Hand-over after the visit to a coastal survey service. Its instrument workshop will build and maintain the vehicles itself, about 20 a year.

They need a torpedo-shaped autonomous underwater vehicle for harbours, coasts and reservoirs, with a trolley to store, charge and service it on. Their chartered boats have no crane.

**In the water**
- Working depth 200 m, in sea and fresh water.
- Seven hours at 1.5 m/s on a 28.8 V supply, 140 W in all.
- Steering must survive full helm at 3 m/s. The vehicle must be able to correct roll, or the side sonar picture suffers.
- At the surface it takes a satellite fix and reports by radio. The antenna must stand at least 60 mm above calm water.
- On a leak, excess depth, a mission overrun or loss of power, it must come up by itself. With half a litre of water inside it must still float and report.

**Sensors they already use**
- Two side sonar transducers: 83 mm head, 18 mm deep, on a 104 mm flange.
- A downward Doppler log: 90 mm diameter, 46 mm high, with a 24 mm cable neck behind.
- A forward sonar: 72 mm diameter, 90 mm long.
- Log and side sonars must sit at the same station, so that their data need no offset.

**Handling**
- Two people carry the vehicle: 50 kg at most, ready to dive.
- It travels in a van with 2.2 m of floor.
- Switching on and off, charging and data transfer happen with the vehicle closed.
- Loaded, the trolley passes a 700 mm door, parks with its wheels locked, and holds the hull's centreline 650 to 900 mm above the floor.
- Batteries and electronics must come out for service with hand tools.

**Cost**
A middle-priced tool. They will pay for reliability at depth, but not for show, and tooling has to make sense at 20 a year. Processes and suppliers are open.

The designer's answer:

**1. What depth and range ask for**

At 200 m the sea presses with 20 bar (2 MPa). Seven hours at 140 W take 980 Wh. Four 28.8 V, 10 Ah packs hold 1,152 Wh, so a mission uses 85% of them.

With a drag coefficient of 0.4 on a 200 mm hull, drag at 1.5 m/s is 0.5 × 1025 × 1.5² × 0.0314 × 0.4 = 14.5 N. The two carrying handles add about 1.4 N, which makes 24 W of useful power. Computer, sensors and release magnet take about 41 W, which leaves 99 W. The propeller shaft takes up to 0.5 N m × 115 rad/s = 58 W of that; the losses of motor, controller and converters and the servos' draw have yet to be measured.

**2. A 200 mm hull that is dry only in the middle**

- *Diameter.* The log lies between the two side sonars. In a 160 mm hull the sonar seats would be about 91 mm apart, with no room for the walls of the 90 mm log's well. At 200 mm they are 132 mm apart.
- *Dry length.* A hull dry from nose to tail would displace about 54 litres and need some 55 kg to dive, over the two-person limit. So nose, bow and stern flood. An 820 mm tube holds batteries and electronics, and a small housing in the tail holds the fin drives.

The flooded shells carry no depth pressure. They are 4 mm PA12, printed, filled and painted. Laminating would need a mould for each of five shapes.

**3. Keeping 20 bar out**

The tube is 6061-T6, 200 mm outside with a 6 mm wall. Hoop stress is 2 × 200 / (2 × 6) = 33 MPa, so buckling decides: about 75 bar. Buckling pressure goes with the wall to the power 2.5, so 4 mm would give only 27 bar.

Turned rings are bonded into the ends. An O-ring ahead of the joint keeps the sea from the epoxy. Each cap has two piston O-rings, 3.5 mm cord squeezed to 2.8 mm. Its 12 mm floor sees 1.24 × 2 × 66² / 12² = 75 MPa, roughly doubled at the centre port, against a yield near 270 MPa.

The rings also carry the handles. Without them the crew would need slings, and a wet hull can slip out of those onto a foot. Each handle is a bent 20 × 4 mm strip of 5052 aluminium on two M5 screws, 106 mm wide inside and 40 mm clear of the hull. It sits on the side that faces up on the trolley, clear of the mast's tail. Should one handle bear all 41 kg, its bar sees 402 × 110 / 8 / 53 = 104 MPa against a yield near 190 MPa. Both rings are drilled on both sides, so that they stay alike.

**4. One drawer for batteries and electronics**

Packs hang under a 4 mm deck and the units stand on it. A bent 1 mm trough closes deck, rails and keel into a box. The tray bolts to the aft cap and slides out with it. At the front a blind-mate connector joins cap and tray, so nobody reaches inside to unplug anything. Plastic runners, an acetal disc and its O-ring guide the tray through the seal bores.

**5. Floating, trimming and coming home**

The vehicle is trimmed about 1 kg light. Some 4.8 litres of 0.3 g/cm³ foam lift 3.5 kg in sea water. Stainless plates at both ends set the trim, and some come off for fresh water.

For the emergency ascent, a pump or gas bag needs power or a valve just when something has failed. A steel weight held by an electromagnet needs neither. It weighs 0.93 kg, 0.8 kg in the sea. A spring starts it with 15 N. The weight sits in the bow under the antenna mast, so its loss lifts the antenna. A supervisor releases it at 220 m, on overrun or when the computer stops; leak probes release it directly. A transit pin holds the weight on deck. Left in at launch it would block every release, and the model has no safeguard against that yet: a warning streamer and a pre-dive check must be added.

**6. Four fins that also control roll**

Linked pairs would save two servos but could not counter propeller torque. Each fin therefore has its own.

| Per fin | N m |
|---|---|
| Water, 30 N acting 10 mm behind the shaft | 0.3 |
| Sea pressing the shaft's collar inward, 220 N | 0.25 |
| Servo, steady use (a third of stall), through 2:1 | 2.0 |
| Servo at stall, 3.2 × 2 × 0.95 | 6 |

Direct drive would give about 1.1 N m steadily, only about twice the known load before O-ring friction. The 18:36 gears give proper margin. At stall the shaft's 7.88 mm square sees about 60 MPa in torsion.

Each shaft runs in a screwed-in stainless cartridge with two O-rings. A milled clamp with wings turns the nylon fin, so the torque does not depend on glue.

**7. A thruster without a gearbox**

A frameless motor rated 0.5 N m, 1.4 N m peak, drives a 106 mm propeller directly. Cruising needs about 0.42 N m at 1,100 rpm and 50% propeller efficiency, which leaves about 0.08 N m for the seals.

The front bearing takes the thrust: 90 N bollard pull plus 157 N of sea pressure on the 10 mm shaft. The aft bearing floats. Two spring-loaded PTFE lip seals, rated 50 bar, run on a ground track. An acetal duct guards the blades; its bore narrows aft and leaves just over 2 mm at their tips.

**8. Sensors, antenna and switches**

Side sonars look through thin nylon windows with water behind them; the log looks out of the belly. A hollow, flooding mast carries a clear acrylic cap with antenna, strobe and two magnet-operated switches: one for the vehicle, one that stops only propeller and fins. An open well in the bow takes either the power plug or the shore cable for charge and Ethernet.

**9. A trolley that gives access to the belly**

With the mast upright, the Doppler log would face a shelf 56 mm away. Laid on its side, the hull offers log and drop weight to one side and the charging well upward. Three HDPE cradles hold the centreline at 753 mm. The frame is welded from 30 × 30 × 1.5 mm tube on four braked castors.

With castors 360 mm apart, under the frame and swung inward, about 115 N sideways on the hull would tip the loaded trolley. They stand 490 mm apart, 95 mm further out on the mast's side and 35 mm on the other, on 8 mm steel pads that reach beyond the frame. The 74 kg then lie some 213 mm inside the wheels, so that tipping takes 726 × 213 / 753 = 205 N either way.

**10. Cables**

All wiring stays under the skin. Each kind of connector on the caps has its own number and size of pins. Spare turns let nose, stern and tail lid come off while still plugged in.

**Making, at 20 a year**

- Tube, rings, caps, housings, shafts: turned, then milled or drilled in jigs.
- Shells, fins, windows, propeller: printed PA12.
- Deck, tray plates, straps, handles, ballast: laser-cut, bent where needed.
- Fin gears: hobbed 42CrMo4.
- Foam, cradles, mast cap: milled.
- Trolley: sawn tube, welded and painted.
- Bought: packs, servos, motor, bearings, seals, connectors, sensors, castors.

**Assembly**

1. Bond the rings into the tube and screw on the handles.
2. Build the tray, bolt it to the aft cap, slide it in, close both caps and draw a test vacuum.
3. Build the thruster, bolt it to the tail housing and fit the cone.
4. Screw in the cartridges, fix the gears, insert the servo core and close the lid. Then fit fins, propeller and duct.
5. Close the foam between the stern shells, add the tail, plug in and fit the stern with six screws.
6. Fit bow shell and nose, then weight, pin and power plug. Trim in a tank.

For service, the nose comes off first, to let air in at the vacuum plug on the front cap. Then the stern comes off, and the aft cap draws the tray out.

**Check against the brief**

| Target | Verdict |
|---|---|
| 200 m | Tube calculated at 75 bar; whole vehicle to be pressure-tested |
| 1.5 m/s, 7 h, 140 W | Energy met with new packs, 980 of 1,152 Wh; not once age or cold takes over 15%, so a limit for replacing them must be set; total power, speed and seal friction to be tested |
| Full helm at 3 m/s | 0.55 N m plus O-ring friction against 2 N m; to be tested |
| Roll correction | Four independent fins; to be tested |
| Antenna 60 mm clear | About 70 mm estimated; to be tested |
| Ascent, half a litre inside | Estimated to float with the antenna well clear; to be tested |
| Sensors at one station | Met, all three 115 mm behind the aft ring |
| 50 kg | About 41 kg estimated; to be weighed |
| 2.2 m | Met, 1,947 mm |
| Closed switching, charging, data | Met, by a magnet at the mast and the socket in the open well |
| 700 mm door | Met, about 675 mm with castors swung outward |
| Wheels locked when parked | Met, a brake on each castor |
| Centreline 650–900 mm | Met, 753 mm |
| Hand-tool service | Met, with hexagon keys, 5.5 and 19 mm spanners and a lever for the ring's slots |
| Middle price | Not costed; parts and shop hours must be priced before release |

Weak spots, all still open:
- The mast overhangs the trolley's frame by 57 mm, and the 200 N sideways that the loaded trolley should stand is only estimated. Before release a tipping test must confirm it.
- Fin travel is limited only by the controller. A mechanical stop at the fin gears isn't in the model yet and must be added.
- The carrying handles are untried. Before release they must be tested for drag and for strength over a boat's rail, and the side sonar behind the aft one for any harm from its wake.
- Changing between sea and fresh water means taking nose and stern off to change plates. The survey service must still be asked whether that suits its work.

design.py (build123d, millimetres) builds the pieces and their assembly, and ends with product, the parts list, where each made piece names the folder of its shop programs. Its other words: bodies: what moves as one, the first standing still; joins: how the copies of a body hold; joints: a tree, each at 0 in the pose drawn; holds_by: the pair that keeps a setting, or hand, or load; couples: gears, screws, belts and cables; cables: drawn only; order: each copy with the way it comes from, and how far; show: about six seconds of the product at work; yearly: how many are made in a year; spec: the ratings, loads, sizes and flows of such a product; drives: what moves each axis. Part 1 of 5:

FILE: design.py
"""Portable torpedo-shaped autonomous underwater vehicle, 200 m class, on its shop trolley."""
import math

from build123d import *


# Hull sections are built along z with x toward the mast. A turned outline is a list of (diameter, z).

# ---- Frameless torque motor, as sold
MOTOR_OD = 60  # stator's outer diameter
MOTOR_STACK = 10  # length of the lamination stack
MOTOR_LEN = 19.0  # stator's length over both end windings
MOTOR_GAP_D = 43  # stator's inner diameter
MOTOR_GAP = 0.6  # air gap between rotor and stator
MOTOR_BORE = 33  # rotor's bore
MOTOR_RIM = 1.8  # bare rim on the stack's end faces, outside the windings
MOTOR_SLOTS = 18  # stator slots
MOTOR_POLES = 20  # rotor poles
MOTOR_HALL = 3  # Hall sensors, hung from a board over the upper windings down to the rotor's magnets; 0 if none
MOTOR_BOARD = 2.5  # height that the sensor board adds at +z
MOTOR_WIRE = 1.6  # phase lead's outer diameter

# ---- Servo, as sold
SERVO_CL = 40.4  # case length
SERVO_W = 20  # case width
SERVO_EARS = 54.5  # length over the ears
SERVO_ET = 2.5  # ear thickness
SERVO_HX = 49.5  # pitch of the ear holes along the case
SERVO_HY = 10  # pitch of the ear holes across the case; 0 if one hole an ear
SERVO_HOLE = 4.4  # ear hole
SERVO_UP = 10  # case top above the ears' underside
SERVO_DOWN = 26.7  # case bottom below the ears' underside
SERVO_AX = 10.1  # output's axis from the nearer end of the case
SERVO_BOSS = 13  # collar round the output, diameter
SERVO_BH = 1.6  # collar's height
SERVO_GEAR = 10  # second round cover beside the collar, diameter
SERVO_SPLINE = 5.9  # output spline's outer diameter
SERVO_TEETH = 25  # spline teeth
SERVO_SH = 3.8  # spline's height above the collar
SERVO_SCREW = 3  # horn screw's thread
SERVO_WIRE = 1.3  # width of one wire in the flat lead

# ---- Standoffs of the boards and the radio, as sold
SHORT_M = 3  # both threads, major diameter
SHORT_PITCH = 0.5  # thread pitch
SHORT_L = 8  # length of the hexagon, the height that it gives
TALL_L = 20  # the same of the taller size
SHORT_STUD = 6  # stud length
SHORT_AF = 5.5  # width across flats
SHORT_DEPTH = 6  # female thread depth

# ---- Castor, as sold
CASTOR_D = 75  # wheel diameter
CASTOR_W = 25  # tread width
CASTOR_H = 100  # total height, floor to plate top
CASTOR_PL = 77  # plate length
CASTOR_PW = 67  # plate width
CASTOR_PT = 2.5  # plate thickness
CASTOR_HX = 61.5  # bolt holes apart, along the plate's length
CASTOR_HY = 51.5  # bolt holes apart, along its width
CASTOR_HOLE = 8.2  # bolt hole
CASTOR_OFF = 30  # axle behind the swivel axis
CASTOR_HUB = 32  # hub length, between the fork's legs
CASTOR_AXLE = 8  # axle bolt
CASTOR_T = 2.5  # fork sheet thickness
CASTOR_RACE = 50  # diameter of the swivel bearing
CASTOR_RH = 9  # height of the swivel bearing

# ---- Hull
HULL_D = 200
SHELL_WALL = 4
SHELL_ID = HULL_D - 2 * SHELL_WALL
SPIGOT_D = SHELL_ID - 0.4  # whatever enters a shell
SPIGOT_ID = SPIGOT_D - 16
SEAM_SCREW = 7  # from a shell's edge to its large screws
CLOCK_ANGLE, CLOCK_RIB_D, CLOCK_NOTCH_D, CLOCK_L = 150, 6, 6.5, 8  # a rib in each shell meets a notch in its spigot, so that it goes on one way only
SIX, EIGHT, CROSS, DIAGONAL = range(0, 360, 60), range(0, 360, 45), range(0, 360, 90), range(45, 360, 90)
ROLL = 2  # the vehicle lies on its side, the mast this far above level

# ---- Pressure hull
TUBE_L = 820
TUBE_WALL = 6  # buckles at 75 bar
TUBE_BORE, TUBE_LEAD_D, TUBE_LEAD = 189.6, 192, 3.3  # bored ends, with a lead-in for the O-ring
RING_W = 23
RING_EDGE = 0.3  # breaks both edges of the rim
RING_SPIGOT_D, RING_SPIGOT_L = TUBE_BORE - 0.4, 40  # 0.2 glue line
RING_LAND_D, RING_LAND_L = TUBE_BORE - 0.1, 12  # centres the ring
RING_GLAND = (TUBE_BORE - 4, -RING_W - 9, 3.4)  # piston gland for 2.5 cord, which keeps the sea from the glue
RING_CONE_D, RING_CONE_L = 187, 23  # lifts the tray from the tube's floor into the bore
RING_PIN_D, RING_PIN_L, RING_PIN_R = 2, 10, 98  # clocks the ring to the tube, and bonds the tube to the anodes
DOWEL_D, DOWEL_L, DOWEL_DEPTH, DOWEL_ANGLE = 4, 20, 8, 22.5  # clocks the cap to the ring
SEAL_BORE, SEAL_LEAD_D, SEAL_LEAD = 164, 166.6, 3.6
PRY_W, PRY_DEPTH, PRY_R, PRY_ANGLES = 14, 4, 97, range(30, 360, 60)  # slots for levering the cap off
HANDLE_SEAT, HANDLE_SPOT, HANDLE_TAP, HANDLE_TURN = 99.2, 30, 9, 39  # spot faces for a carrying handle's feet, this far round from its middle, between the cap's bolts
HANDLE_W, HANDLE_T, HANDLE_R, HANDLE_EDGE = 20, 4, 6, 1.5  # strip, inside of its bends, rounding for hand and water
HANDLE_GRIP, HANDLE_TOP, HANDLE_FOOT = 106, 144, 10  # width inside, top from the hull's axis, foot beyond its screw
BOLT_R, BOLT_ANGLES, BOLT_DEPTH = 88, range(15, 360, 30), 12.5
CAP_FLANGE, CAP_PLUG, CAP_PLATE, CAP_POCKET_D = 14, 22, 12, 132
CAP_GROOVES, CAP_GROOVE_W, CAP_GROOVE_D = (-17.8, -8.8), 4.8, SEAL_BORE - 5.6  # piston glands for 3.5 cord
PORT_THREAD, PORT_PITCH, PORT_OFF = 12, 1.5, 25  # M12 x 1.5 bulkhead ports
PORTS = [(0, 0), (PORT_OFF, PORT_OFF), (PORT_OFF, -PORT_OFF), (-PORT_OFF, PORT_OFF), (-PORT_OFF, -PORT_OFF)]
ANODE_R, ANODE_ANGLES, ANODE_D, ANODE_H = 76, (90, 270), 22, 13
TRAY_BOLT_R, TRAY_BOLT_ANGLES = 72, (45, 130, 230, 315)  # uneven, so that the tray bolts on one way only
SOCKET_D, SOCKET_L, PLUG_L, PLUG_OVER = 16, 28, 50, 12  # wet-mate connectors with M16 x 1.5 sleeves
PLUG_END = SOCKET_L - PLUG_OVER + PLUG_L
CONTACTS = {  # number and diameter: the fewer, the thicker, so that no plug enters a socket of another kind
    "Magnet": (2, 2.8), "Transducer": (3, 2.4), "Log": (6, 2), "Mast": (7, 1.8), "Bulkhead": (8, 1.6), "Shore": (12, 1.2)}
CONTACT_R, CONTACT_L, COAX_D = 5, 6, 4
DESICCANT = (60, 24, 10)  # renewed whenever its room has been open

# ---- Ballast: plates stacked on two studs in the nose and two on the aft cap
TRIM_R, TRIM_TOP, TRIM_STUDS = 82, -38, [(-50, -52), (-50, 52)]
TRIM_T, SHIM_T = 4, 1  # a plate weighs 124 g in the sea, a shim 31 g
FORE_TRIM, AFT_TRIM = (3, 0), (6, 2)  # plates and shims: level and 1 kg light in the sea; for fresh water, 2.5 plates come off forward and 5.5 aft
TRIM_BOLT_L, TRIM_STUD_L, TRIM_STUD_DEPTH = 50, 65, 10  # room for stacks of 30 and 45

# ---- Equipment tray, z from the middle of the tube
TRAY_D, TRAY_OPENING = SEAL_BORE - 1, 104
TRAY_FLANGE_T, TRAY_DISC_T, TRAY_CHAMFER = 6, 8, 1
DISC_GLAND = (SEAL_BORE - 4, 2.3, 3.4)  # a 2.5 cord, squeezed in the front ring's bore, holds the tray's free end without play
TRAY_L = 800
TRAY_AFT = -(TUBE_L / 2 + RING_W - CAP_PLUG) + TRAY_FLANGE_T
TRAY_MID = TRAY_AFT + TRAY_L / 2
RAIL, RAIL_Y, RAIL_SCREWS = 12, 66, range(-375, 376, 150)
BAR_TAP = 11.5  # in the ends of rails and keel
KEEL_W, KEEL_T, KEEL_X, KEEL_SCREW_Y = 35, 10, -68, 11
KEEL_WAY_D, KEEL_WAY_AT = 8, 386  # a probe's plug passes
GIRDER_L, GIRDER_T, GIRDER_R, GIRDER_FLOOR, GIRDER_SLOPE = 762, 1, 1, 84, 72  # a trough round the packs closes deck, rails and keel into a box
GIRDER_RAIL_SCREWS, GIRDER_KEEL_SCREWS = range(-360, 361, 80), range(-370, 371, 185)
RUNNER_L, RUNNER_W, RUNNER_T, RUNNER_EDGE, RUNNER_SCREWS = TRAY_L - 10, 14, 8, 5, range(-340, 341, 170)  # only plastic touches the seal bores
DRAWER_AT, DRAWER_PITCH, DRAWER_FLANGE = 46, 58, (18, 68, 2.5)  # the front cap's leads mate with the tray's as either goes home
DRAWER_NOSE, DRAWER_BACK, DRAWER_SHELL = (12, 40, 21), (14, 42, 15), (18, 46, 15)  # the plug before and behind its flange, the socket's body
CONNECTOR_PLATE_W, CONNECTOR_PLATE_T = 28, 4
DECK_W, DECK_T, DECK_L, DECK_NOTCH = 144, 4, TRAY_L - 4, (64, 26)
PACK_L, PACK_W, PACK_H, PACKS = 155, 72, 58, (-285, -95, 95, 285)  # from the middle of the tray, as all below
PACK_GAP = 2  # a 3 mm foam pad is squeezed to this
PACK_LOW = PACK_GAP + PACK_H
LEAD_Y, LEAD_SLOT, LEAD_SIDES, EDGING_T = 53, (30, 10), (1, -1, 1, -1), 1  # a pack's plug passes its grommet
STRAP_T, STRAP_W, STRAP_R, STRAP_SPAN, STRAP_SCREW_Y = 1.5, 25, 1.5, 114, 49
STRAP_OFF, STRAP_LIP_W, STRAP_LIP_H = 52, 40, 16  # the lip stops the pack endwise
STRAPS = [z + side * STRAP_OFF for z in PACKS for side in (-1, 1)]
BOARD_T = 1.6
POWER_BOARD, POWER_AT = (160, 96), -288
POWER_HOLES = [(x, y) for x in (-75, 0, 75) for y in (-43, 43)]
POWER_PEGS = [(x, side * y) for x, y in ((-73.4, 4.2), (75.3, 3.85)) for side in (-1, 1)]  # locate the two large sockets
POWER_SOCKETS = {  # on the board's edges
    "pack 1": (36, 48), "pack 2": (57, -48), "pack 3": (57, 48), "pack 4": (36, -48), "power plug": (-30, 48), "sensors": (-30, -48), "switches": (-48, -48),
    "tail": (-80, 0), "magnet": (-80, 25), "depth": (-80, -25), "computer": (80, 0), "aft probe": (-62, -48), "front probe": (-14, -48), "tail probe": (-56, 48)}
UNITS = {  # place along the deck, length, width, height
    "Mission computer": (-120, 130, 92, 42), "Inertial unit": (0, 72, 56, 32), "Network switch": (90, 84, 60, 22), "Radio unit": (90, 84, 60, 20),
    "Sonar electronics": (208, 124, 88, 36), "Reserve battery": (322, 84, 48, 38)}
UNIT_FOOT, UNIT_FOOT_T = 9, 3
UNIT_FLOORS = {**dict.fromkeys(UNITS, DECK_T), "Radio unit": DECK_T + UNIT_FOOT_T + TALL_L}  # the radio stands on posts over the switch
PROBE, PROBE_AT, PROBE_PITCH = (26, 35), 365, 26
FEELER_W, FEELER_T, FEELER_PRESS, FEELER_BENDS = 6, 0.3, 0.2, (8, 16, 42, 54, 80)  # a bow from the probe's pads down to the tube's floor; it ducks under the rings

# ---- Bow, z from the front ring
BOW_L, NOSE_L, NOSE_SPIGOT = 201, 190, 15
NOSE = [(100, 0), (96, 45), (86.5, 84), (72.5, 120), (55.5, 149), (37, 171), (19, 185), (0, NOSE_L)]  # radius, z from its seam
BOW_SCREWS = SIX[1:]  # the mast stands over the sixth
MAST_TOP, MAST_FOOT, MAST_WALL, MAST_SOCKET, MAST_BLEND = 190, 90, 4, 32, 5
MAST_TIP = dict(half=27, ogive=64, tip=5, aft=4, fore=126)  # half width, flank radius, trailing radius, ends of the straight
MAST_ROOT = dict(half=27, ogive=420, tip=4, aft=64, fore=137)
MAST_SCREW_DOWN, MAST_SCREW_TURN, MAST_SCREW_Z, MAST_TAPER = 23, 17, 90, 1.6
BEACON_AT, BEACON_L, BEACON_W, BEACON_H, BEACON_R = 84, 88, 28, 15, 6  # chamber in the clear cap
BEACON_DECK_AT, BEACON_DECK_L, BEACON_DECK_W = 62, 162, 33  # the white floor under it
BEACON_DECK_T, BEACON_LEAD, POTTING_D = 12, 36, 10  # 8 MPa at 20 bar
MAST_VENT_D, MAST_VENT_AFT, MAST_VENT_DOWN, MAST_AIR_WAY = 4, 54, 14.5, (56, 12)  # lets the air out of the bow, at the trailing edge
ANTENNA_AT, STROBE_AT, STOP_AT = 8, -22, -36
MAIN_AT = 27  # far enough from the stop switch for a hand magnet to work one alone
BRACKET_AT, BRACKET_T, BRACKET_SCREWS = 4, 10, (68, 180, 292)
NOSE_VENT = 58
SONAR_D, SONAR_L, SONAR_BOLT_R = 72, 90, 26
NOSE_FOAM_D, NOSE_FOAM_T, NOSE_FOAM_LOW, NOSE_FOAM_BOLT_R = 168, 50, -25, 60  # an arch over the sonar, behind its head, bears the drop weight's moment
WELL_ROOF, WELL_WAY_D = 8, 24  # a unit's moulded plug passes the roof
WEIGHT_AT = 125  # under the mast: without the weight the vehicle rises bow first and floats with its beacon high
WEIGHT_D, WEIGHT_H, WEIGHT_WELL_D = 76, 27, 82  # drop weight in the belly; its diagonal is less than the well
MAGNET_D, MAGNET_H, MAGNET_SEAT, MAGNET_LEAD = 52, 20, 45, 20
EJECTOR_D, EJECTOR_WIRE, EJECTOR_COILS, EJECTOR_FREE, EJECTOR_DEPTH = 7.5, 0.9, 8, 18, 10  # pushes the weight off with 15 N
TRANSIT_D, TRANSIT_GRIP, TRANSIT_AT, TRANSIT_SEAT_D = 6, 100, 17, 16  # pin through well and weight, drawn before launch
CHARGE_AT, CHARGE_ANGLE, CHARGE_SEAT, CHARGE_WELL_D = 57, 235, 60, 50  # open well for the power plug or the shore cable; it faces up on the trolley
CHARGE_BACK, POWER_PLUG_L = 20, 24  # the plug stays under the skin

# ---- Flooded stern, z from the aft ring
VENTED_L, REAR_L = 220, 202
VENT_D, VENTS = 10, range(87, 198, 22)
WINDOW_AT, WINDOW_D, WINDOW_ANGLES = 115, 110, (90, 270)
WINDOW_SEAT, WINDOW_POCKET, WINDOW_SCREW, WINDOW_BOLT_R = 66, 84, 10, 48
WINDOW_VENT_D, WINDOW_VENT_AT = 5, 4.5  # water, not air, must lie before the transducer
LOG_D, LOG_H, LOG_SEAT, LOG_BOLT_R = 90, 41, 48, 36  # Doppler log in the belly, between the windows
COUPLING_L, COUPLING_WALL, COUPLING_SCREW = 60, 5, 9
FOAM_D, FOAM_HOLE, FOAM_T, FOAM_BLOCKS = 179, 36, 52, 3  # syntactic foam, 0.3 g/cm3, clear of the shell screws' tips
FOAM_RING_HOLE = 140  # behind the blocks, round the tail housing
FOAM_AT, FOAM_PLAY, FOAM_LUG_R, FOAM_LUG_L = 184, 0.3, 80, 8  # it lies between lugs of the two shells

# ---- Tail, z aft from the fin shafts
TAIL_CLOCK = 18  # the fin cross, turned from the mast
CONE = [(100, -68), (98.8, -56), (94.3, -40), (83.5, -10), (71.5, 18), (57.5, 47), (44.5, 72), (29.2, 98)]  # radius, z
CONE_SEAM, CONE_END = CONE[0][1], CONE[-1][1]
CONE_SPIGOT, CONE_SCREW = 16, 8
HOUSING_D, HOUSING_BORE, HOUSING_MOUTH, HOUSING_FLOOR, HOUSING_END = 134, 118, -116, 21, 33
HOUSING_FLANGE_D, HOUSING_SEAT, HOUSING_FLANGE_T, HOUSING_BOLT_R = 158, -60, 6, 73
LID_FLANGE, LID_PLUG, LID_FLOOR, LID_POCKET_D, LID_BOLT_R = 10, 18, 5, 104, 63
LID_BOLT_ANGLES, LID_JACK_ANGLES = (0, 60, 120, 180, 240, 305), (90, 270)  # the odd screw clocks the lid; two of its screws jack it off
GLAND_LEAD_D, GLAND_LEAD = 2.2, 3  # a sealed bore's mouth is this much wider, for this length
LID_GROOVES, LID_GROOVE_W, LID_GROOVE_D = (4.5, 11), 3.4, HOUSING_BORE - 4  # piston glands for 2.5 cord
LID_PORTS, LID_ANODE_Y = [(0, 0), (33, 0)], 36  # the plastic shells cut the tail off from the caps' anodes
ESC, ESC_AT, ESC_PITCH = (42, 26, 8), 29, 30
SPACER_R, SPACER_L, TAIL_PROBE_R = 42, 5, 42
CORE_FRONT, CORE_BACK, CORE_D, CORE_BORE, CORE_CHANNEL = -66, -8.5, 92, 60, 56
CORE_PILOT_D, CORE_LEG_L, CORE_LEG_BORE = HOUSING_BORE - 1, 44, 94  # the core's four legs fit the housing's bore and stand on its floor
CORE_BOLT_R, CORE_BOLT_ANGLES = 54, (45, 135, 225, 320)  # the odd screw clocks the core
TAIL_BOARD_D, TAIL_BOARD_HOLE = 100, 24  # the servos' plugs pass
TAIL_BOARD_AT = CORE_FRONT - SPACER_L - BOARD_T
TAIL_SUPPLY, TAIL_MOTOR, SERVO_SOCKET_R = (-18, 34), (18, 34), 21  # sockets on the board
HEADER, HEADER_PLUG = (13.8, 11, 12.8), (13.8, 9.6, 23.3)  # Mini-Fit Jr 5566 header, and with its 5557 plug in
SMALL_HEADER, SMALL_PLUG, SMALL_PEGS = (15.7, 8.8, 9.9), (12.9, 8.3, 17.6), (7.5, -2)  # Micro-Fit 43045 header, with its 43025 plug in, and its pegs

# ---- Fin drive, r from the hull's axis
FIN_LEAD, FIN_CHORD, FIN_TIP, FIN_THICK = 33, 106, 107, 0.12  # NACA 0012
FIN_ROOT = [(-FIN_LEAD, 95), (14, 77.6), (FIN_CHORD - FIN_LEAD, 48)]  # z, r: follows the cone
FIN_TRAVEL, FIN_POSE = 30, 30
CLAMP_AT, CLAMP_W, CLAMP_H, CLAMP_SCREWS = 81, 12, 15, (4, 11)
CLAMP_FRONT, CLAMP_BACK = 8.2, 6.3  # from the shaft; the screws' side is the thicker
WING_T, WING_AFT, WING_FORE, WING_LOWS, WING_R = 4, 30, 18, (7, 10), 3.5  # the clamp's wings lie in a pocket of the fin and turn it by their flanks
FIN_PIN_D, FIN_PIN_L, FIN_PIN_AT = 3, 10, 12  # through the aft wing into the nylon on both sides; its hole is filled and painted over
SEAT_R, SEAT_D = 65, 34  # spot face under a cartridge
SEAT_GROOVE_D, SEAT_GROOVE_W, SEAT_GROOVE_DEPTH = 27.5, 2, 1.15  # face gland for 1.5 cord
CARTRIDGE_D, CARTRIDGE_TOP = 32, 9
CARTRIDGE_THREAD, CARTRIDGE_THREAD_END, CARTRIDGE_NOSE_D, CARTRIDGE_END = 24, -10, 18, -17  # M24 x 1; the nose reaches into the gear
INNER_BUSH, OUTER_BUSH, BUSH_FLANGE = (10, 12, 7, 18), (12, 14, 9, 20), 1  # bore, outside, length, flange; the inner bears 3.6 kN and takes 690 N in a jam
COLLAR_D, COLLAR_L, FIN_FLOAT = 16, 1.5, 0.1  # the sea presses the shaft's collar on the outer bush with 220 N, which costs 0.25 N m
TRACK_D, SHAFT_GLANDS, SHAFT_GLAND_W, SHAFT_GLAND_DEPTH = 11.8, (-8.5, -5), 2, 1.2  # two rod glands for 1.5 cord; their track passes clear through the outer bush
SEAL_PLATE_D, SEAL_PLATE_T, SEAL_BOLT_R, SEAL_BOLTS = 31, 2.5, 12.5, (0, 120, 240)
SPANNER_D, SPANNER_DEPTH, SPANNER_HOLES = 2.5, 3, (90, 270)  # a pin spanner turns the cartridge, through the seal plate
FIN_SHAFT_D, FIN_SHAFT_AT, FIN_SHAFT_L, FIN_PLAY = 10, 35, 69, 0.04
FIN_SQUARE, FIN_SQUARE_R, FIN_KEY_AT = 8, 1, 6.5  # a square turns the clamp and a key the gear, its flanks at 145 MPa in a jam
SQUARE_PLAY = 0.12  # off the shaft's square; the clamp's set screws close it
SET_SCREW_L, DIMPLE_D = 5, 4.2  # the set screws stand in dimples and keep gear and clamp on, but carry no torque
MODULE, PINION_TEETH, GEAR_TEETH, GEAR_W, BACKLASH = 1, 18, 36, 5, 0.08
GEAR_HUB_D, GEAR_HUB_L, GEAR_CUP_D, GEAR_CUP_L = 18, 8.5, 26, 6
GEAR_CENTRES = MODULE * (PINION_TEETH + GEAR_TEETH) / 2  # within 0.15: on the bench each servo is set to a gauge from the core's feet
SERVO_R = 37.5  # its ears lie here
SERVO_MID = SERVO_AX - SERVO_CL / 2
SERVO_HOLES = [(SERVO_MID + x, y) for x in (-SERVO_HX / 2, SERVO_HX / 2) for y in (-SERVO_HY / 2, SERVO_HY / 2)]
SPLINE_TOP = SERVO_UP + SERVO_BH + SERVO_SH

# ---- Thruster, z aft from the fin shafts
BODY_D, BODY_FLANGE_D, BODY_FLANGE_T, BODY_BOLT_R, BODY_SPIGOT = 68, 90, 6, 40, 10
MOTOR_SEAT = 65
NECK_FLANGE_D, NECK_D, NECK_CONE_END, NECK_END = 54, 36, 119, 158
NECK_BOLT_R, NECK_BOLT_SEAT, NECK_BOLTS = 22.5, 102, range(30, 360, 60)
STEM_SCREW_AT, STEM_SCREW_ANGLE = 130, 330  # a small screw on the stem; its hole is blind
NECK_SPIGOT_D, NECK_SPIGOT, NECK_GROOVE = 34, 14, 91
BODY_GROOVE, GLAND_W, GLAND_DEPTH = 26, 2.8, 1.5  # piston glands for 2 cord
FRONT_BEARING, AFT_BEARING, AFT_SEAT_D, SHAFT_BODY_D = 88, 133, 12, 14  # the seals' track passes clear through the aft bearing
AFT_BEARING_D, AFT_BEARING_W, NECK_WAY_D = 21, 5, 22  # 6801: it comes on the shaft through the wider way to a lead-in before its seat
BEARING_SLIP, BEARING_FLOAT = 0.02, 0.4  # its outer ring slides in that seat, clear of the shoulder: the front bearing alone locates the shaft
LIP_SEAL, LIP_SEAL_W, LIP_SEAL_D, SEA_SEAL_D = 142, 5, 19, 22  # in tandem, packed with grease
BACK_UP_T, HEEL_BORE = 2, 10.4  # the sea seal's heel lies on a ring, and the ring on the bore's step, clear of the inner seal
SHAFT_D, SHAFT_FRONT, SHAFT_END, PROP_SEAT, PROP_BORE = 10, 53.5, 186, 163, 8
PIN_D, PIN_L, PIN_AT, PROP_FLOAT, HUB_WASHER_T = 3, 20, 166.5, 0.3, 2  # the propeller is driven by a cross pin
KEY_AT, KEY_L, KEY_W, KEY_SINK = 62, 10, 3, 1.8  # DIN 6885 A 3 x 3
SPIDER_AT, SPIDER_L, SPIDER_BORE, HUB_D, STRUT_T, STRUT_SCREW = 140, 10, 32, 44, 6, 160
DUCT_FRONT, DUCT_END, DUCT_D, DUCT_END_D, DUCT_BORE = 149, 200, 126, 113, 112
PROP_D, PROP_PITCH, PROP_AT, PROP_BLADES = 106, 115, 179, 3  # three blades, left-handed
HUB_HOLE_D, HUB_HOLES = 5, (135, 315)  # they throw silt out from under the hub's skirt
BLADE = [(15, 23, 5.5), (27, 33, 4.2), (38, 38, 3.2), (47, 35, 2.5), (54, 22, 1.8)]  # radius, chord, thickness

# ---- Trolley and cradles
TROLLEY_L, TROLLEY_W, TROLLEY_Y, BOX, BOX_WALL, BOX_R = 1500, 450, 65, 30, 1.5, 3
POST_H, SHELF_T, SHELF_SEAM = 430, 5, -95
SHELVES = {"Short shelf": (-TROLLEY_L / 2, SHELF_SEAM - 0.5), "Long shelf": (SHELF_SEAM + 0.5, TROLLEY_L / 2)}  # the lower shelf's two sheets
CASTOR_X, CASTOR_Y, CASTOR_TURNS, PAD_W, PAD_T = 570, 245, (90, 90, 180, 180), 85, 8
PAD_L, PAD_Y = 2 * CASTOR_Y + 80, -30  # the pads reach beyond the frame, mostly on the mast's side, so that the loaded trolley stands 200 N sideways
PAD_EDGE = 0.5  # breaks the cut edge on both faces
FRAME_Z = CASTOR_H + PAD_T
TOP_RAIL_Z = FRAME_Z + BOX + POST_H
TABLE_Z = TOP_RAIL_Z + BOX + SHELF_T
CRADLE_X, CRADLE_T, CRADLE_AXIS, CRADLE_FOOT, CRADLE_BOLT_Y = (-545, 0, 545), 40, 150, 15, 116
CRADLE_SIDE = [(130, 0), (130, CRADLE_FOOT), (102, CRADLE_FOOT), (102, 64), (130, 87), (130, 120)]
CRADLE_ACCESS_D = 12  # the bolt's head passes the tube's lower wall and bears on the upper
CRADLE_VEE, CRADLE_ROOT_R = 45, 25  # slope of each flank
CRADLE_SLOT, CRADLE_SLOT_WEB, CRADLE_SLOT_DOWN = (96, 14), 10.5, 10  # along each flank, its middle below where the hull lies
CRADLE_HOLES, CRADLE_HOLE_D = [(-76, 25), (76, 25)], 16
HULL_X = 213  # middle of the tube, from the middle of the trolley

# ---- Standard sizes
PITCH = {2: 0.4, 3: 0.5, 4: 0.7, 5: 0.8, 6: 1, 8: 1.25}
CLEAR = {2: 2.4, 3: 3.4, 4: 4.5, 5: 5.5, 6: 6.6}
CAP_HEAD = {2: 3.8, 3: 5.5, 4: 7, 5: 8.5, 6: 10}
KEY_AF = {2: 1.3, 3: 2, 4: 2.5, 5: 3, 6: 4}
SUNK_HEAD = 2.24  # ISO 10642: head diameter over thread
TIGHT = 0.01  # on the front bearing's outer ring and on the key's flanks
INSERT_L = {4: 6, 5: 7}


# ---- Frames and patterns
def circle_of(r, z, angles, facing=1):
    """Places on a bolt circle; their z points along the axis, or against it."""
    return [Rot(0, 0, a) * Pos(r, 0, z) * Rot(0 if facing > 0 else 180, 0, 0) for a in angles]


def radial(r, z, angles):
    """Places round the axis; their z points outward and their x along the axis."""
    return [Rot(0, 0, a) * Location(Plane((r, 0, z), x_dir=(0, 0, 1), z_dir=(1, 0, 0))) for a in angles]


def under(frame, places):
    return [frame * p for p in places]


def each(frames, places):
    return [f * p for f in frames for p in places]


def up(z):
    return Pos(0, 0, z)


OVER = Rot(180, 0, 0)


def turned(outline):
    """Half section of a turned outline."""
    with BuildSketch(Plane.XZ) as half:
        Polygon(*[(d / 2, z) for d, z in outline], align=None)
    return Plane.XZ * half.sketch_local


def groove(d0, d1, z, width):
    return turned([(d0, z), (d1, z), (d1, z + width), (d0, z + width)])


def drilled(d, depth, core=None, deeper=0):
    """Half section of a blind hole with its drill point; a tapped hole goes on at its core size."""
    core = core or d
    step = [(core, -depth), (core, -depth - deeper)] if deeper else []
    return [(0, 0), (d, 0), (d, -depth), *step, (0, -depth - deeper - 0.3 * core)]


def tapped(m, depth):
    return drilled(m, depth, m - PITCH[m], 2 * PITCH[m])


def through(d, depth):
    return [(0, 2), (d, 2), (d, -depth), (0, -depth)]


def sunk(m, depth):
    head = SUNK_HEAD * m
    return [(0, 2), (head + 1.2, 2), (head + 1.2, 0.6), (CLEAR[m], (CLEAR[m] - head) / 2), (CLEAR[m], -depth), (0, -depth)]


def insert_hole(m):
    return through(m + 1, INSERT_L[m])[:3] + [(CLEAR[m], -INSERT_L[m]), (CLEAR[m], -INSERT_L[m] - 3), (0, -INSERT_L[m] - 3)]


def holes(outline, places):
    """Cuts one hole at each place of the piece being built."""
    tool = Solid.revolve(turned(outline).face(), 360, Axis.Z)
    add([p * tool for p in places], mode=Mode.SUBTRACT)


def clock_notch(z, facing):
    """The mouth of the notch in a spigot that ends at z."""
    return circle_of(SHELL_ID / 2, z, [CLOCK_ANGLE], facing)


def clock_ribs(notches):
    """Adds to the shell being built a rib for each of these notches."""
    add([p * up(0.5 - CLOCK_L) * Solid.make_cylinder(CLOCK_RIB_D / 2, CLOCK_L - 0.5) for p in notches])


def inset(rows, wall):
    """The rows (radius, z) of a shell's skin, moved inward by its wall."""
    out = []
    for k, (r, z) in enumerate(rows):
        (r0, z0), (r1, z1) = rows[max(k - 1, 0)], rows[min(k + 1, len(rows) - 1)]
        run = math.hypot(r1 - r0, z1 - z0)
        out.append((r - wall * (z1 - z0) / run, z + wall * (r1 - r0) / run) if r else (0, z - wall))
    return out


# ---- Pressure hull
TUBE_ID = HULL_D - 2 * TUBE_WALL
TUBE_IN = [(d, TUBE_L / 2 - depth) for d, depth in ((TUBE_LEAD_D, 0), (TUBE_BORE, TUBE_LEAD), (TUBE_BORE, RING_SPIGOT_L + 0.5), (TUBE_ID, RING_SPIGOT_L + 2))]
TUBE_PINS, RING_PIN_DEPTH = [turn * Pos(-RING_PIN_R, 0, TUBE_L / 2) for turn in (Pos(), OVER)], RING_PIN_L / 2 + 0.5


def make_pressure_tube():
    half = [(HULL_D, TUBE_L / 2), *TUBE_IN]
    with BuildPart() as tube:
        revolve(turned(half + [(d, -z) for d, z in half[::-1]]), Axis.Z)
        holes(drilled(RING_PIN_D, RING_PIN_DEPTH), TUBE_PINS)
    return tube.part


RING_END, RING_LAND = -RING_W - RING_SPIGOT_L, -RING_W - RING_LAND_L
RING_OUT = [(RING_SPIGOT_D - 1, RING_END), (RING_SPIGOT_D, RING_END + 0.5), (RING_SPIGOT_D, RING_LAND - 1), (RING_LAND_D, RING_LAND), (RING_LAND_D, -RING_W),
            (HULL_D - 2 * RING_EDGE, -RING_W), (HULL_D, RING_EDGE - RING_W), (HULL_D, -RING_EDGE), (HULL_D - 2 * RING_EDGE, 0)]
RING_IN = [(RING_CONE_D, RING_END), (SEAL_BORE, RING_END + RING_CONE_L), (SEAL_BORE, -SEAL_LEAD), (SEAL_LEAD_D, 0)]
RING_PIN, RING_DOWEL = circle_of(RING_PIN_R, -RING_W, [180], -1), circle_of(BOLT_R, 0, [DOWEL_ANGLE])
RING_BOLTS = circle_of(BOLT_R, 0, BOLT_ANGLES)
RING_HANDLES = radial(HANDLE_SEAT, -RING_W / 2, [a + side * HANDLE_TURN for a in (90, 270) for side in (-1, 1)])  # on both sides, so that the two rings are alike


def make_joint_ring():
    with BuildPart() as ring:
        revolve(turned(RING_OUT + RING_IN[::-1]), Axis.Z)
        revolve(groove(HULL_D, *RING_GLAND), Axis.Z, mode=Mode.SUBTRACT)
        with BuildSketch():
            with Locations(circle_of(PRY_R + PRY_W / 2, 0, PRY_ANGLES)):
                SlotCenterToCenter(PRY_W, PRY_W)
        extrude(amount=-PRY_DEPTH, mode=Mode.SUBTRACT)
        holes(tapped(5, BOLT_DEPTH), RING_BOLTS)
        holes(drilled(RING_PIN_D, RING_PIN_DEPTH), RING_PIN)
        holes(drilled(DOWEL_D - TIGHT, DOWEL_DEPTH + 0.5), RING_DOWEL)
        holes([(0, 2), (HANDLE_SPOT, 2), (HANDLE_SPOT, 0)] + tapped(5, HANDLE_TAP)[1:], RING_HANDLES)
    return ring.part


HANDLE_SCREWS = radial(HANDLE_SEAT + HANDLE_T, 0, [90 - HANDLE_TURN, 90 + HANDLE_TURN])


def handle_outline():
    """The bent strip in the hull's section, its grip toward +y."""
    s, c = math.sin(math.radians(HANDLE_TURN)), math.cos(math.radians(HANDLE_TURN))
    low, high, inside = HANDLE_SEAT, HANDLE_SEAT + HANDLE_T, HANDLE_GRIP / 2
    heel = lambda x, r: (x, (r - x * s) / c)
    toe = lambda r: (r * s + HANDLE_FOOT * c, r * c - HANDLE_FOOT * s)
    half = [(inside, HANDLE_TOP - HANDLE_T), heel(inside, low), toe(low), toe(high), heel(inside + HANDLE_T, high), (inside + HANDLE_T, HANDLE_TOP)]
    with BuildSketch() as strip:
        Polygon(*half, *[(-x, y) for x, y in half[::-1]], align=None)
        for corners, radius in ((half[::4], HANDLE_R), (half[1::4], HANDLE_R + HANDLE_T)):
            fillet([v for v in strip.vertices() if min(math.dist((abs(v.X), v.Y), corner) for corner in corners) < 0.1], radius)
    return strip.sketch


def make_carrying_handle():
    with BuildPart() as handle:
        extrude(handle_outline(), HANDLE_W / 2, both=True)
        rims = handle.edges().group_by(Axis.Z)
        fillet(rims[0] + rims[-1], HANDLE_EDGE)
        holes(through(CLEAR[5], HANDLE_T), HANDLE_SCREWS)
    return handle.part


CAP_PLUG_D, CAP_FLOOR = SEAL_BORE - 0.1, CAP_FLANGE - CAP_PLATE
CAP_OUT = [(CAP_PLUG_D - 2, -CAP_PLUG), (CAP_PLUG_D, -CAP_PLUG + 2), (CAP_PLUG_D, 0), (SPIGOT_D, 0), (SPIGOT_D, CAP_FLANGE - 1), (SPIGOT_D - 2, CAP_FLANGE)]
CAP_IN = [(CAP_POCKET_D + 1, -CAP_PLUG), (CAP_POCKET_D, -CAP_PLUG + 0.5), (CAP_POCKET_D, CAP_FLOOR), (0, CAP_FLOOR)]
CAP_BOLTS = circle_of(BOLT_R, CAP_FLANGE, BOLT_ANGLES)
CAP_PORTS = [Pos(x, y, CAP_FLANGE) for x, y in PORTS]
CAP_STUDS, CAP_ANODES = [Pos(x, y, CAP_FLANGE) for x, y in TRIM_STUDS], circle_of(ANODE_R, CAP_FLANGE, ANODE_ANGLES)
CAP_DOWEL, CAP_NOTCH = under(up(CAP_FLANGE), RING_DOWEL), clock_notch(CAP_FLANGE, 1)
CAP_TRAY = circle_of(TRAY_BOLT_R, -CAP_PLUG, TRAY_BOLT_ANGLES, -1)
CAP_RIM = radial(SPIGOT_D / 2, SEAM_SCREW, SIX)
CAP_STUD_TAP, CAP_TRAY_TAP, CAP_RIM_TAP = TRIM_STUD_DEPTH + 1.6, 11.5, 9


def make_end_cap():
    with BuildPart() as cap:
        revolve(turned(CAP_OUT + [(0, CAP_FLANGE)] + CAP_IN[::-1]), Axis.Z)
        for z in CAP_GROOVES:
            revolve(groove(CAP_GROOVE_D, HULL_D, z, CAP_GROOVE_W), Axis.Z, mode=Mode.SUBTRACT)
        holes(through(CLEAR[5], CAP_FLANGE), CAP_BOLTS)
        holes(through(PORT_THREAD, CAP_FLANGE), CAP_PORTS)
        holes(tapped(6, CAP_STUD_TAP), CAP_STUDS + CAP_ANODES)
        holes(tapped(4, CAP_TRAY_TAP), CAP_TRAY)
        holes(tapped(5, CAP_RIM_TAP), CAP_RIM)
        holes(through(DOWEL_D + 0.1, CAP_FLANGE), CAP_DOWEL)
        holes(through(CLOCK_NOTCH_D, CLOCK_L), CAP_NOTCH)
    return cap.part


# ---- Equipment tray: its plates stand as the hull does; deck, rails and keel lie along x with z toward the mast
RAIL_ENDS = [(-RAIL / 2, y) for y in (-RAIL_Y, RAIL_Y)]
TRAY_SCREWS = RAIL_ENDS + [(KEEL_X, y) for y in (-KEEL_SCREW_Y, KEEL_SCREW_Y)]
TRAY_BOLTS = circle_of(TRAY_BOLT_R, TRAY_FLANGE_T, TRAY_BOLT_ANGLES)
DRAWER, DRAWER_HOLES = Pos(DRAWER_AT, 0), [Pos(0, side * DRAWER_PITCH / 2) for side in (-1, 1)]
DISC_SCREWS, DISC_TAPS = [Pos(x, y, TRAY_DISC_T) for x, y in TRAY_SCREWS], under(DRAWER * OVER, DRAWER_HOLES)


def tray_outline():
    with BuildSketch() as plate:
        Circle(TRAY_D / 2)
        Circle(TRAY_OPENING / 2, mode=Mode.SUBTRACT)
    return plate.sketch


def make_tray_flange():
    with BuildPart() as flange:
        extrude(tray_outline(), TRAY_FLANGE_T)
        holes(through(CLEAR[4], TRAY_FLANGE_T), TRAY_BOLTS)
        holes(sunk(5, TRAY_FLANGE_T), [Pos(x, y) * OVER for x, y in TRAY_SCREWS])
    return flange.part


def disc_outline():
    """The ring, with a bridge that carries the drawer plug."""
    with BuildSketch() as disc:
        add(tray_outline())
        with Locations(DRAWER):
            Rectangle(CONNECTOR_PLATE_W, TRAY_OPENING)
            RectangleRounded(DRAWER_NOSE[0] + 0.6, DRAWER_NOSE[1] + 0.6, 2, mode=Mode.SUBTRACT)
    return disc.sketch


def make_tray_disc():
    with BuildPart() as disc:
        extrude(disc_outline(), TRAY_DISC_T)
        chamfer(disc.edges().filter_by(GeomType.CIRCLE).group_by(SortBy.RADIUS)[-1], TRAY_CHAMFER)
        revolve(groove(SEAL_BORE, *DISC_GLAND), Axis.Z, mode=Mode.SUBTRACT)
        holes(sunk(5, TRAY_DISC_T), DISC_SCREWS)
        holes(through(3, TRAY_DISC_T), DISC_TAPS)
    return disc.part


CONNECTOR_BOLTS = circle_of(TRAY_BOLT_R, 0, TRAY_BOLT_ANGLES[::3], -1)
CONNECTOR_TAPS = under(DRAWER * up(CONNECTOR_PLATE_T), DRAWER_HOLES)


def connector_plate_outline():
    with BuildSketch() as plate:
        Circle(TRAY_BOLT_R + 8)
        with Locations(DRAWER):
            Rectangle(CONNECTOR_PLATE_W, TRAY_D, mode=Mode.INTERSECT)
        fillet(plate.vertices(), 3)
        with Locations(DRAWER):
            RectangleRounded(DRAWER_SHELL[0] + 0.6, DRAWER_SHELL[1] + 0.6, 2, mode=Mode.SUBTRACT)
    return plate.sketch


def make_connector_plate():
    with BuildPart() as plate:
        extrude(connector_plate_outline(), CONNECTOR_PLATE_T)
        holes(through(CLEAR[4], CONNECTOR_PLATE_T), CONNECTOR_BOLTS)
        holes(through(3, CONNECTOR_PLATE_T), CONNECTOR_TAPS)
    return plate.part


def bar_ends(ys):
    return [Pos(side * TRAY_L / 2, y) * Rot(0, side * 90, 0) for side in (-1, 1) for y in ys]


RAIL_TAPS = [Pos(x, 0, RAIL / 2) for x in (*RAIL_SCREWS, *GIRDER_RAIL_SCREWS)]
KEEL_TAPS = [Pos(x, 0, KEEL_T / 2) for x in GIRDER_KEEL_SCREWS]
PROBE_PLACES = [Pos(side * PROBE_AT, 0, -KEEL_T / 2) * Rot(0, 0, 90 + side * 90) * OVER for side in (-1, 1)]
PROBE_HOLES = [Pos(0, side * PROBE_PITCH / 2) for side in (-1, 1)]
RUNNER_HOLES, RUNNER_TAP = [Pos(x, 0) for x in RUNNER_SCREWS], 9
RAIL_SIDE = Pos(0, RAIL / 2) * Rot(-90, 0, 180)
KEEL_SIDES = [Rot(0, 0, a) * Pos(0, KEEL_W / 2) * Rot(-90, 0, 0) for a in (0, 180)]
KEEL_WAYS = [Pos(side * KEEL_WAY_AT, 0, KEEL_T / 2) for side in (-1, 1)]


def make_tray_rail():
    with BuildPart() as rail:
        Box(TRAY_L, RAIL, RAIL)
        holes(tapped(5, BAR_TAP), bar_ends([0]))
        holes(through(4, RAIL), RAIL_TAPS)
        holes(through(3, RAIL), under(RAIL_SIDE, RUNNER_HOLES))
    return rail.part


def make_trim_keel():
    with BuildPart() as keel:
        Box(TRAY_L, KEEL_W, KEEL_T)
        holes(tapped(5, BAR_TAP), bar_ends([-KEEL_SCREW_Y, KEEL_SCREW_Y]))
        holes(through(3, KEEL_T), each(PROBE_PLACES, PROBE_HOLES))
        holes(tapped(3, RUNNER_TAP), each(KEEL_SIDES, RUNNER_HOLES))
        holes(through(KEEL_WAY_D, KEEL_T), KEEL_WAYS)
        holes(through(4, KEEL_T), KEEL_TAPS)
    return keel.part


GIRDER_LOW, GIRDER_HIGH = KEEL_X + (KEEL_T + GIRDER_T) / 2, -RAIL - GIRDER_T / 2  # middle of the sheet
GIRDER_WEB = (GIRDER_HIGH - GIRDER_LOW) / math.sin(math.radians(GIRDER_SLOPE))
GIRDER_BRIM, GIRDER_EDGE = GIRDER_FLOOR / 2 + GIRDER_WEB * math.cos(math.radians(GIRDER_SLOPE)), RAIL_Y + RAIL / 2 - 0.5
GIRDER_HOLES = [Pos(x, y, -RAIL - GIRDER_T) * OVER for y in (-RAIL_Y, RAIL_Y) for x in GIRDER_RAIL_SCREWS] + [Pos(x, 0, GIRDER_LOW + GIRDER_T / 2) for x in GIRDER_KEEL_SCREWS]
GIRDER_FLANKS = [Rot(0, 0, a) * Pos(0, GIRDER_FLOOR / 2, GIRDER_LOW) * Rot(GIRDER_SLOPE, 0, 0) * Pos(0, GIRDER_WEB / 2, -GIRDER_T / 2) * OVER for a in (0, 180)]


def make_tray_girder():
    half = [(GIRDER_FLOOR / 2, GIRDER_LOW), (GIRDER_BRIM, GIRDER_HIGH), (GIRDER_EDGE, GIRDER_HIGH)]
    with BuildPart() as girder:
        with BuildSketch(Plane.YZ):
            with BuildLine():
                FilletPolyline(*[(-y, z) for y, z in half[::-1]], *half, radius=GIRDER_R + GIRDER_T / 2)
            trace(line_width=GIRDER_T)
        extrude(amount=GIRDER_L / 2, both=True)
        holes(through(CLEAR[4], GIRDER_T), GIRDER_HOLES)
    return girder.part


RUNNER_SINKS = under(up(RUNNER_T), RUNNER_HOLES)


def make_tray_runner():
    with BuildPart() as runner:
        with Locations((0, -RUNNER_EDGE)):
            Box(RUNNER_L, RUNNER_W, RUNNER_T, align=(Align.CENTER, Align.MIN, Align.MIN))
        holes(sunk(3, RUNNER_T), RUNNER_SINKS)
    return runner.part


def unit_holes(length, width):
    return [Pos(x * (length - UNIT_FOOT) / 2, y * (width / 2 - 6)) for x in (-1, 1) for y in (-1, 1)]


DECK_RAIL_HOLES = [Pos(x, y, DECK_T) for y in (-RAIL_Y, RAIL_Y) for x in RAIL_SCREWS]
DECK_STRAP_HOLES = [Pos(x, y, DECK_T) for x in STRAPS for y in (-STRAP_SCREW_Y, STRAP_SCREW_Y)]
DECK_SLOTS = [Pos(x, side * LEAD_Y) for x, side in zip(PACKS, LEAD_SIDES)]
DECK_POWER_HOLES = [Pos(POWER_AT + x, y, DECK_T) for x, y in POWER_HOLES]
UNIT_FEET = {name: under(Pos(at, 0, UNIT_FLOORS[name]), unit_holes(length, width)) for name, (at, length, width, _) in UNITS.items()}
DECK_UNIT_HOLES = [foot for name, feet in UNIT_FEET.items() if UNIT_FLOORS[name] == DECK_T for foot in feet]


def deck_outline():
    with BuildSketch() as deck:
        RectangleRounded(DECK_L, DECK_W, 3)
        with GridLocations(DECK_L, 0, 2, 1):  # ways up for the leads of caps and probes
            RectangleRounded(2 * DECK_NOTCH[1], DECK_NOTCH[0], 6, mode=Mode.SUBTRACT)
        with Locations(DECK_SLOTS):
            SlotOverall(*LEAD_SLOT, mode=Mode.SUBTRACT)
        with Locations([(p.position.X, p.position.Y) for p in DECK_RAIL_HOLES]):
            Circle(CLEAR[4] / 2, mode=Mode.SUBTRACT)
    return deck.sketch


def make_deck():
    with BuildPart() as deck:
        extrude(deck_outline(), DECK_T)
        holes(through(4, DECK_T), DECK_STRAP_HOLES)
        holes(through(3, DECK_T), DECK_POWER_HOLES + DECK_UNIT_HOLES)
    return deck.part


STRAP_IN, STRAP_LIP = PACK_W + 0.6, PACK_L / 2 + 0.2 - STRAP_OFF
STRAP_HOLES = [Pos(0, y, -STRAP_T) * OVER for y in (-STRAP_SCREW_Y, STRAP_SCREW_Y)]


def make_battery_strap():
    t, side, low = STRAP_T, STRAP_IN / 2 + STRAP_T / 2, -PACK_LOW - STRAP_T / 2
    with BuildPart() as strap:
        with BuildSketch(Plane.YZ):
            with BuildLine():
                FilletPolyline((-STRAP_SPAN / 2, -t / 2), (-side, -t / 2), (-side, low), (side, low), (side, -t / 2), (STRAP_SPAN / 2, -t / 2), radius=STRAP_R + t / 2)
            trace(line_width=t)
        extrude(amount=STRAP_W / 2, both=True)
        with BuildSketch(Plane.XZ):
            with BuildLine():
                FilletPolyline((0, low), (STRAP_LIP + t / 2, low), (STRAP_LIP + t / 2, STRAP_LIP_H - PACK_LOW), radius=STRAP_R + t / 2)
            trace(line_width=t)
        extrude(amount=STRAP_LIP_W / 2, both=True)
        holes(through(CLEAR[4], t), STRAP_HOLES)
    return strap.part


def make_power_board():
    with BuildPart() as board:
        with BuildSketch():
            Rectangle(*POWER_BOARD)
            with Locations(POWER_HOLES):
                Circle(1.6, mode=Mode.SUBTRACT)
            with Locations(POWER_PEGS):
                Circle(1.5, mode=Mode.SUBTRACT)
        extrude(amount=BOARD_T)
    return board.part


def make_leak_probe():
    with BuildPart() as board:
        with BuildSketch():
            Rectangle(*PROBE)
            with Locations(PROBE_HOLES):
                Circle(1.6, mode=Mode.SUBTRACT)
        extrude(amount=BOARD_T)
    return board.part


# ---- Bow
def teardrop(half, ogive, tip, aft, fore, less=0):
    """Section of the mast: round nose at +x, straight flanks, ogive tail."""
    turn = math.acos((ogive - half) / (ogive - tip))
    centre = aft - (ogive - tip) * math.sin(turn)
    half, ogive, tip = half - less, ogive - less, tip - less
    corner = (centre - tip * math.sin(turn), tip * math.cos(turn))
    with BuildSketch() as plan:
        with BuildLine():
            ThreePointArc((fore, -half), (fore + half, 0), (fore, half))
            ThreePointArc(corner, (centre - tip, 0), (corner[0], -corner[1]))
            for side in (1, -1):
                Line((fore, side * half), (aft, side * half))
                TangentArc((aft, side * half), (corner[0], side * corner[1]), tangent=(-1, 0))
        make_face()
    return plan.sketch


def mast_screws(less=0):
    """Places on the mast's flanks, in the cap's frame."""
    half, ogive, aft = MAST_TIP["half"], MAST_TIP["ogive"], MAST_TIP["aft"]
    places = []
    for side in (1, -1):
        out = Rot(-side * 90, 0, 0)
        places.append(Pos(aft, side * (half - ogive), -MAST_SCREW_DOWN) * Rot(0, 0, side * MAST_SCREW_TURN) * out * up(ogive - max(less, MAST_TAPER)))
        places.append(Pos(MAST_SCREW_Z, 0, -MAST_SCREW_DOWN) * out * up(half - less))
    return places


def belly_well(d, seat, place, roof=WELL_ROOF):
    """The boss round a well of diameter d in a shell's wall; place lies on the well's floor."""
    with BuildPart() as boss:
        with Locations(place * up(-roof)):
            Cylinder(d / 2 + SHELL_WALL, HULL_D / 2 - seat + roof, align=(Align.CENTER, Align.CENTER, Align.MIN))
        Cylinder(HULL_D / 2 - SHELL_WALL / 2, 4 * HULL_D, mode=Mode.INTERSECT)
    return boss.part


MAST = radial(MAST_TOP, 0, [0])[0]
MAGNET = radial(MAGNET_SEAT, WEIGHT_AT, [180])[0]
TRANSIT_SEATS = [MAGNET * up(MAGNET_H + TRANSIT_AT) * Rot(turn, 0, 0) * up(TRANSIT_GRIP / 2 - 0.25) for turn in (-90, 90)]
CHARGE = radial(CHARGE_SEAT, CHARGE_AT, [CHARGE_ANGLE])[0]
BOW_AFT_SCREWS, BOW_NOSE_SCREWS = radial(HULL_D / 2, SEAM_SCREW, BOW_SCREWS), radial(HULL_D / 2, BOW_L - SEAM_SCREW, DIAGONAL)

NOSE_NOTCH = clock_notch(-NOSE_SPIGOT, -1)


def make_bow_shell():
    root = MAST * up(MAST_FOOT - MAST_TOP)
    with BuildPart() as hollow:  # the mast floods, and drains into the bow as it comes out of the water
        loft([root * teardrop(**{**MAST_ROOT, "tip": MAST_TIP["tip"]}, less=MAST_WALL), MAST * teardrop(**MAST_TIP, less=MAST_WALL)], ruled=True)
        split(bisect_by=Plane(MAST * up(-MAST_SOCKET)), keep=Keep.BOTTOM)
        split(bisect_by=Plane.YZ.offset(HULL_D / 2 + MAST_WALL))
    with BuildPart() as shell:
        with Locations(up(-HULL_D / 2) * Rot(0, 0, 180)):  # longer for now, so that the mast's root blends all round
            Cylinder(HULL_D / 2, BOW_L + HULL_D / 2, align=(Align.CENTER, Align.CENTER, Align.MIN))
        loft([root * teardrop(**MAST_ROOT), MAST * teardrop(**MAST_TIP)], ruled=True)
        fillet([e for e in shell.edges() if 90 < e.bounding_box().min.X and e.bounding_box().max.X < HULL_D / 2 + 1], MAST_BLEND)
        revolve(turned([(0, -HULL_D), (HULL_D + 2, -HULL_D), (HULL_D + 2, 0), (SHELL_ID + 1, 0), (SHELL_ID, 0.5), (SHELL_ID, BOW_L - 0.5),
                        (SHELL_ID + 1, BOW_L), (0, BOW_L)]), Axis.Z, mode=Mode.SUBTRACT)
        extrude(MAST * teardrop(**MAST_TIP, less=MAST_WALL), MAST_SOCKET + 0.5, dir=(-1, 0, 0), mode=Mode.SUBTRACT)
        add(hollow.part, mode=Mode.SUBTRACT)
        with BuildSketch(Plane(MAST)):  # way for the beacon's cable
            with Locations((BEACON_AT, 0)):
                SlotOverall(BEACON_L + 40, 38)
        extrude(amount=-MAST_TOP + 85, mode=Mode.SUBTRACT)
        add(belly_well(WEIGHT_WELL_D, MAGNET_SEAT, MAGNET))
        for seat in TRANSIT_SEATS:
            add(belly_well(TRANSIT_SEAT_D, 0, seat))
        add(belly_well(CHARGE_WELL_D, CHARGE_SEAT, CHARGE, SHELL_WALL))
        clock_ribs(CAP_NOTCH + under(up(BOW_L), NOSE_NOTCH))
        holes(through(WEIGHT_WELL_D, HULL_D / 2 - MAGNET_SEAT), [MAGNET * up(HULL_D / 2 - MAGNET_SEAT)])
        holes(insert_hole(5), [MAGNET])
        holes(through(WELL_WAY_D, WELL_ROOF), [MAGNET * Pos(MAGNET_LEAD, 0)])
        holes(through(TRANSIT_SEAT_D, 24), each(TRANSIT_SEATS, [up(24)]))
        holes(through(TRANSIT_D + 0.3, TRANSIT_GRIP), TRANSIT_SEATS[:1])
        holes(through(CHARGE_WELL_D, HULL_D / 2 - CHARGE_SEAT), [CHARGE * up(HULL_D / 2 - CHARGE_SEAT)])
        holes(through(SOCKET_D + 0.5, SHELL_WALL), [CHARGE])
        holes(through(WINDOW_VENT_D, SHELL_WALL), under(CHARGE, circle_of(CHARGE_WELL_D / 2 - 4, 0, [90, 270])))
        holes(sunk(5, SHELL_WALL + 1), BOW_AFT_SCREWS)
        holes(through(CLEAR[5], SHELL_WALL + 1), BOW_NOSE_SCREWS)
        holes(through(MAST_VENT_D, 16), under(MAST, radial(MAST_VENT_AFT, -MAST_VENT_DOWN, [180])))
        holes(sunk(3, MAST_WALL + 2), under(MAST, mast_screws()))
    return shell.part


NOSE_INSERTS = radial(SPIGOT_D / 2, -SEAM_SCREW, DIAGONAL)
NOSE_SMALL = radial(HULL_D / 2 - 0.3, BRACKET_AT + BRACKET_T / 2, BRACKET_SCREWS)


def make_nose():
    seat, room = BRACKET_AT + BRACKET_T, inset(NOSE, SHELL_WALL)[1:]
    with BuildPart() as nose:
        with BuildSketch(Plane.XZ):
            with BuildLine():
                Spline(NOSE, tangents=[(0, 1), (-1, 0)])
                Line(NOSE[-1], room[-1])
                Spline(room, tangents=[(-0.17, 1), (-1, 0)])
                Polyline(room[0], (SHELL_ID / 2 - 1.5, seat + 12), (SPIGOT_ID / 2 - 3, seat + 3), (SPIGOT_ID / 2 - 3, seat), (SPIGOT_ID / 2, seat),
                         (SPIGOT_ID / 2, -NOSE_SPIGOT), (SPIGOT_D / 2 - 1, -NOSE_SPIGOT), (SPIGOT_D / 2, 1 - NOSE_SPIGOT), (SPIGOT_D / 2, 0), NOSE[0])
            make_face()
        revolve(axis=Axis.Z)
        holes(insert_hole(5), NOSE_INSERTS)
        holes(through(CLOCK_NOTCH_D, CLOCK_L), NOSE_NOTCH)
        holes(sunk(4, 14), NOSE_SMALL)
        holes(through(5, 14), radial(HULL_D / 2, NOSE_VENT, [0]))
        holes(through(VENT_D, 14), radial(HULL_D / 2, NOSE_VENT, [165, 180, 195]))  # flood holes
    return nose.part


BRACKET_D, BRACKET_TAP = SPIGOT_ID - 0.6, 9
BRACKET_TAPS = radial(BRACKET_D / 2, BRACKET_T / 2, BRACKET_SCREWS)
SONAR_BOLTS, TRIM_TAPS = circle_of(SONAR_BOLT_R, 0, DIAGONAL, -1), [Pos(x, y, BRACKET_T) for x, y in TRIM_STUDS]
FOAM_TAPS, FOAM_BOLTS = (circle_of(NOSE_FOAM_BOLT_R, z, (60, 300)) for z in (BRACKET_T, NOSE_FOAM_T))


def bracket_outline():
    with BuildSketch() as plate:
        Circle(BRACKET_D / 2)
        Circle(12, mode=Mode.SUBTRACT)
        with PolarLocations(58, 6, start_angle=30):
            Circle(15, mode=Mode.SUBTRACT)
    return plate.sketch


def make_sonar_bracket():
    with BuildPart() as bracket:
        extrude(bracket_outline(), BRACKET_T)
        holes(through(CLEAR[4], BRACKET_T), SONAR_BOLTS)
        holes(tapped(4, BRACKET_TAP), BRACKET_TAPS)
        holes(through(6, BRACKET_T), TRIM_TAPS)
        holes(through(4, BRACKET_T), FOAM_TAPS)
    return bracket.part


def nose_foam_outline():
    with BuildSketch() as arch:
        Circle(NOSE_FOAM_D / 2)
        Circle(SONAR_D / 2 + 1, mode=Mode.SUBTRACT)
        split(bisect_by=Plane.YZ.offset(NOSE_FOAM_LOW))
        fillet(arch.vertices(), 4)
    return arch.sketch


def make_nose_foam():
    with BuildPart() as foam:
        extrude(nose_foam_outline(), NOSE_FOAM_T, dir=(0, 0, 1))
        holes(through(CLEAR[5], NOSE_FOAM_T), FOAM_BOLTS)
    return foam.part


def trim_outline():
    with BuildSketch() as segment:
        Circle(TRIM_R)
        split(bisect_by=Plane.YZ.offset(TRIM_TOP), keep=Keep.BOTTOM)
        fillet(segment.vertices().group_by(Axis.X)[-1], 4)
        with Locations(TRIM_STUDS):
            Circle(CLEAR[6] / 2, mode=Mode.SUBTRACT)
    return segment.sketch


def make_trim_weight():
    with BuildPart() as weight:
        extrude(trim_outline(), TRIM_T, dir=(0, 0, 1))
    return weight.part


def make_trim_shim():
    with BuildPart() as shim:
        extrude(trim_outline(), SHIM_T, dir=(0, 0, 1))
    return shim.part


MAST_PLUG, MAST_TAP = MAST_WALL + 0.3, 8.5


def air_way():
    """From the deck's pocket out through the plug's tail."""
    with BuildSketch() as slot:
        with Locations((BEACON_DECK_AT - BEACON_DECK_L / 2 + MAST_AIR_WAY[1], 0)):
            SlotOverall(*MAST_AIR_WAY, align=(Align.MAX, Align.CENTER))
    return slot.sketch
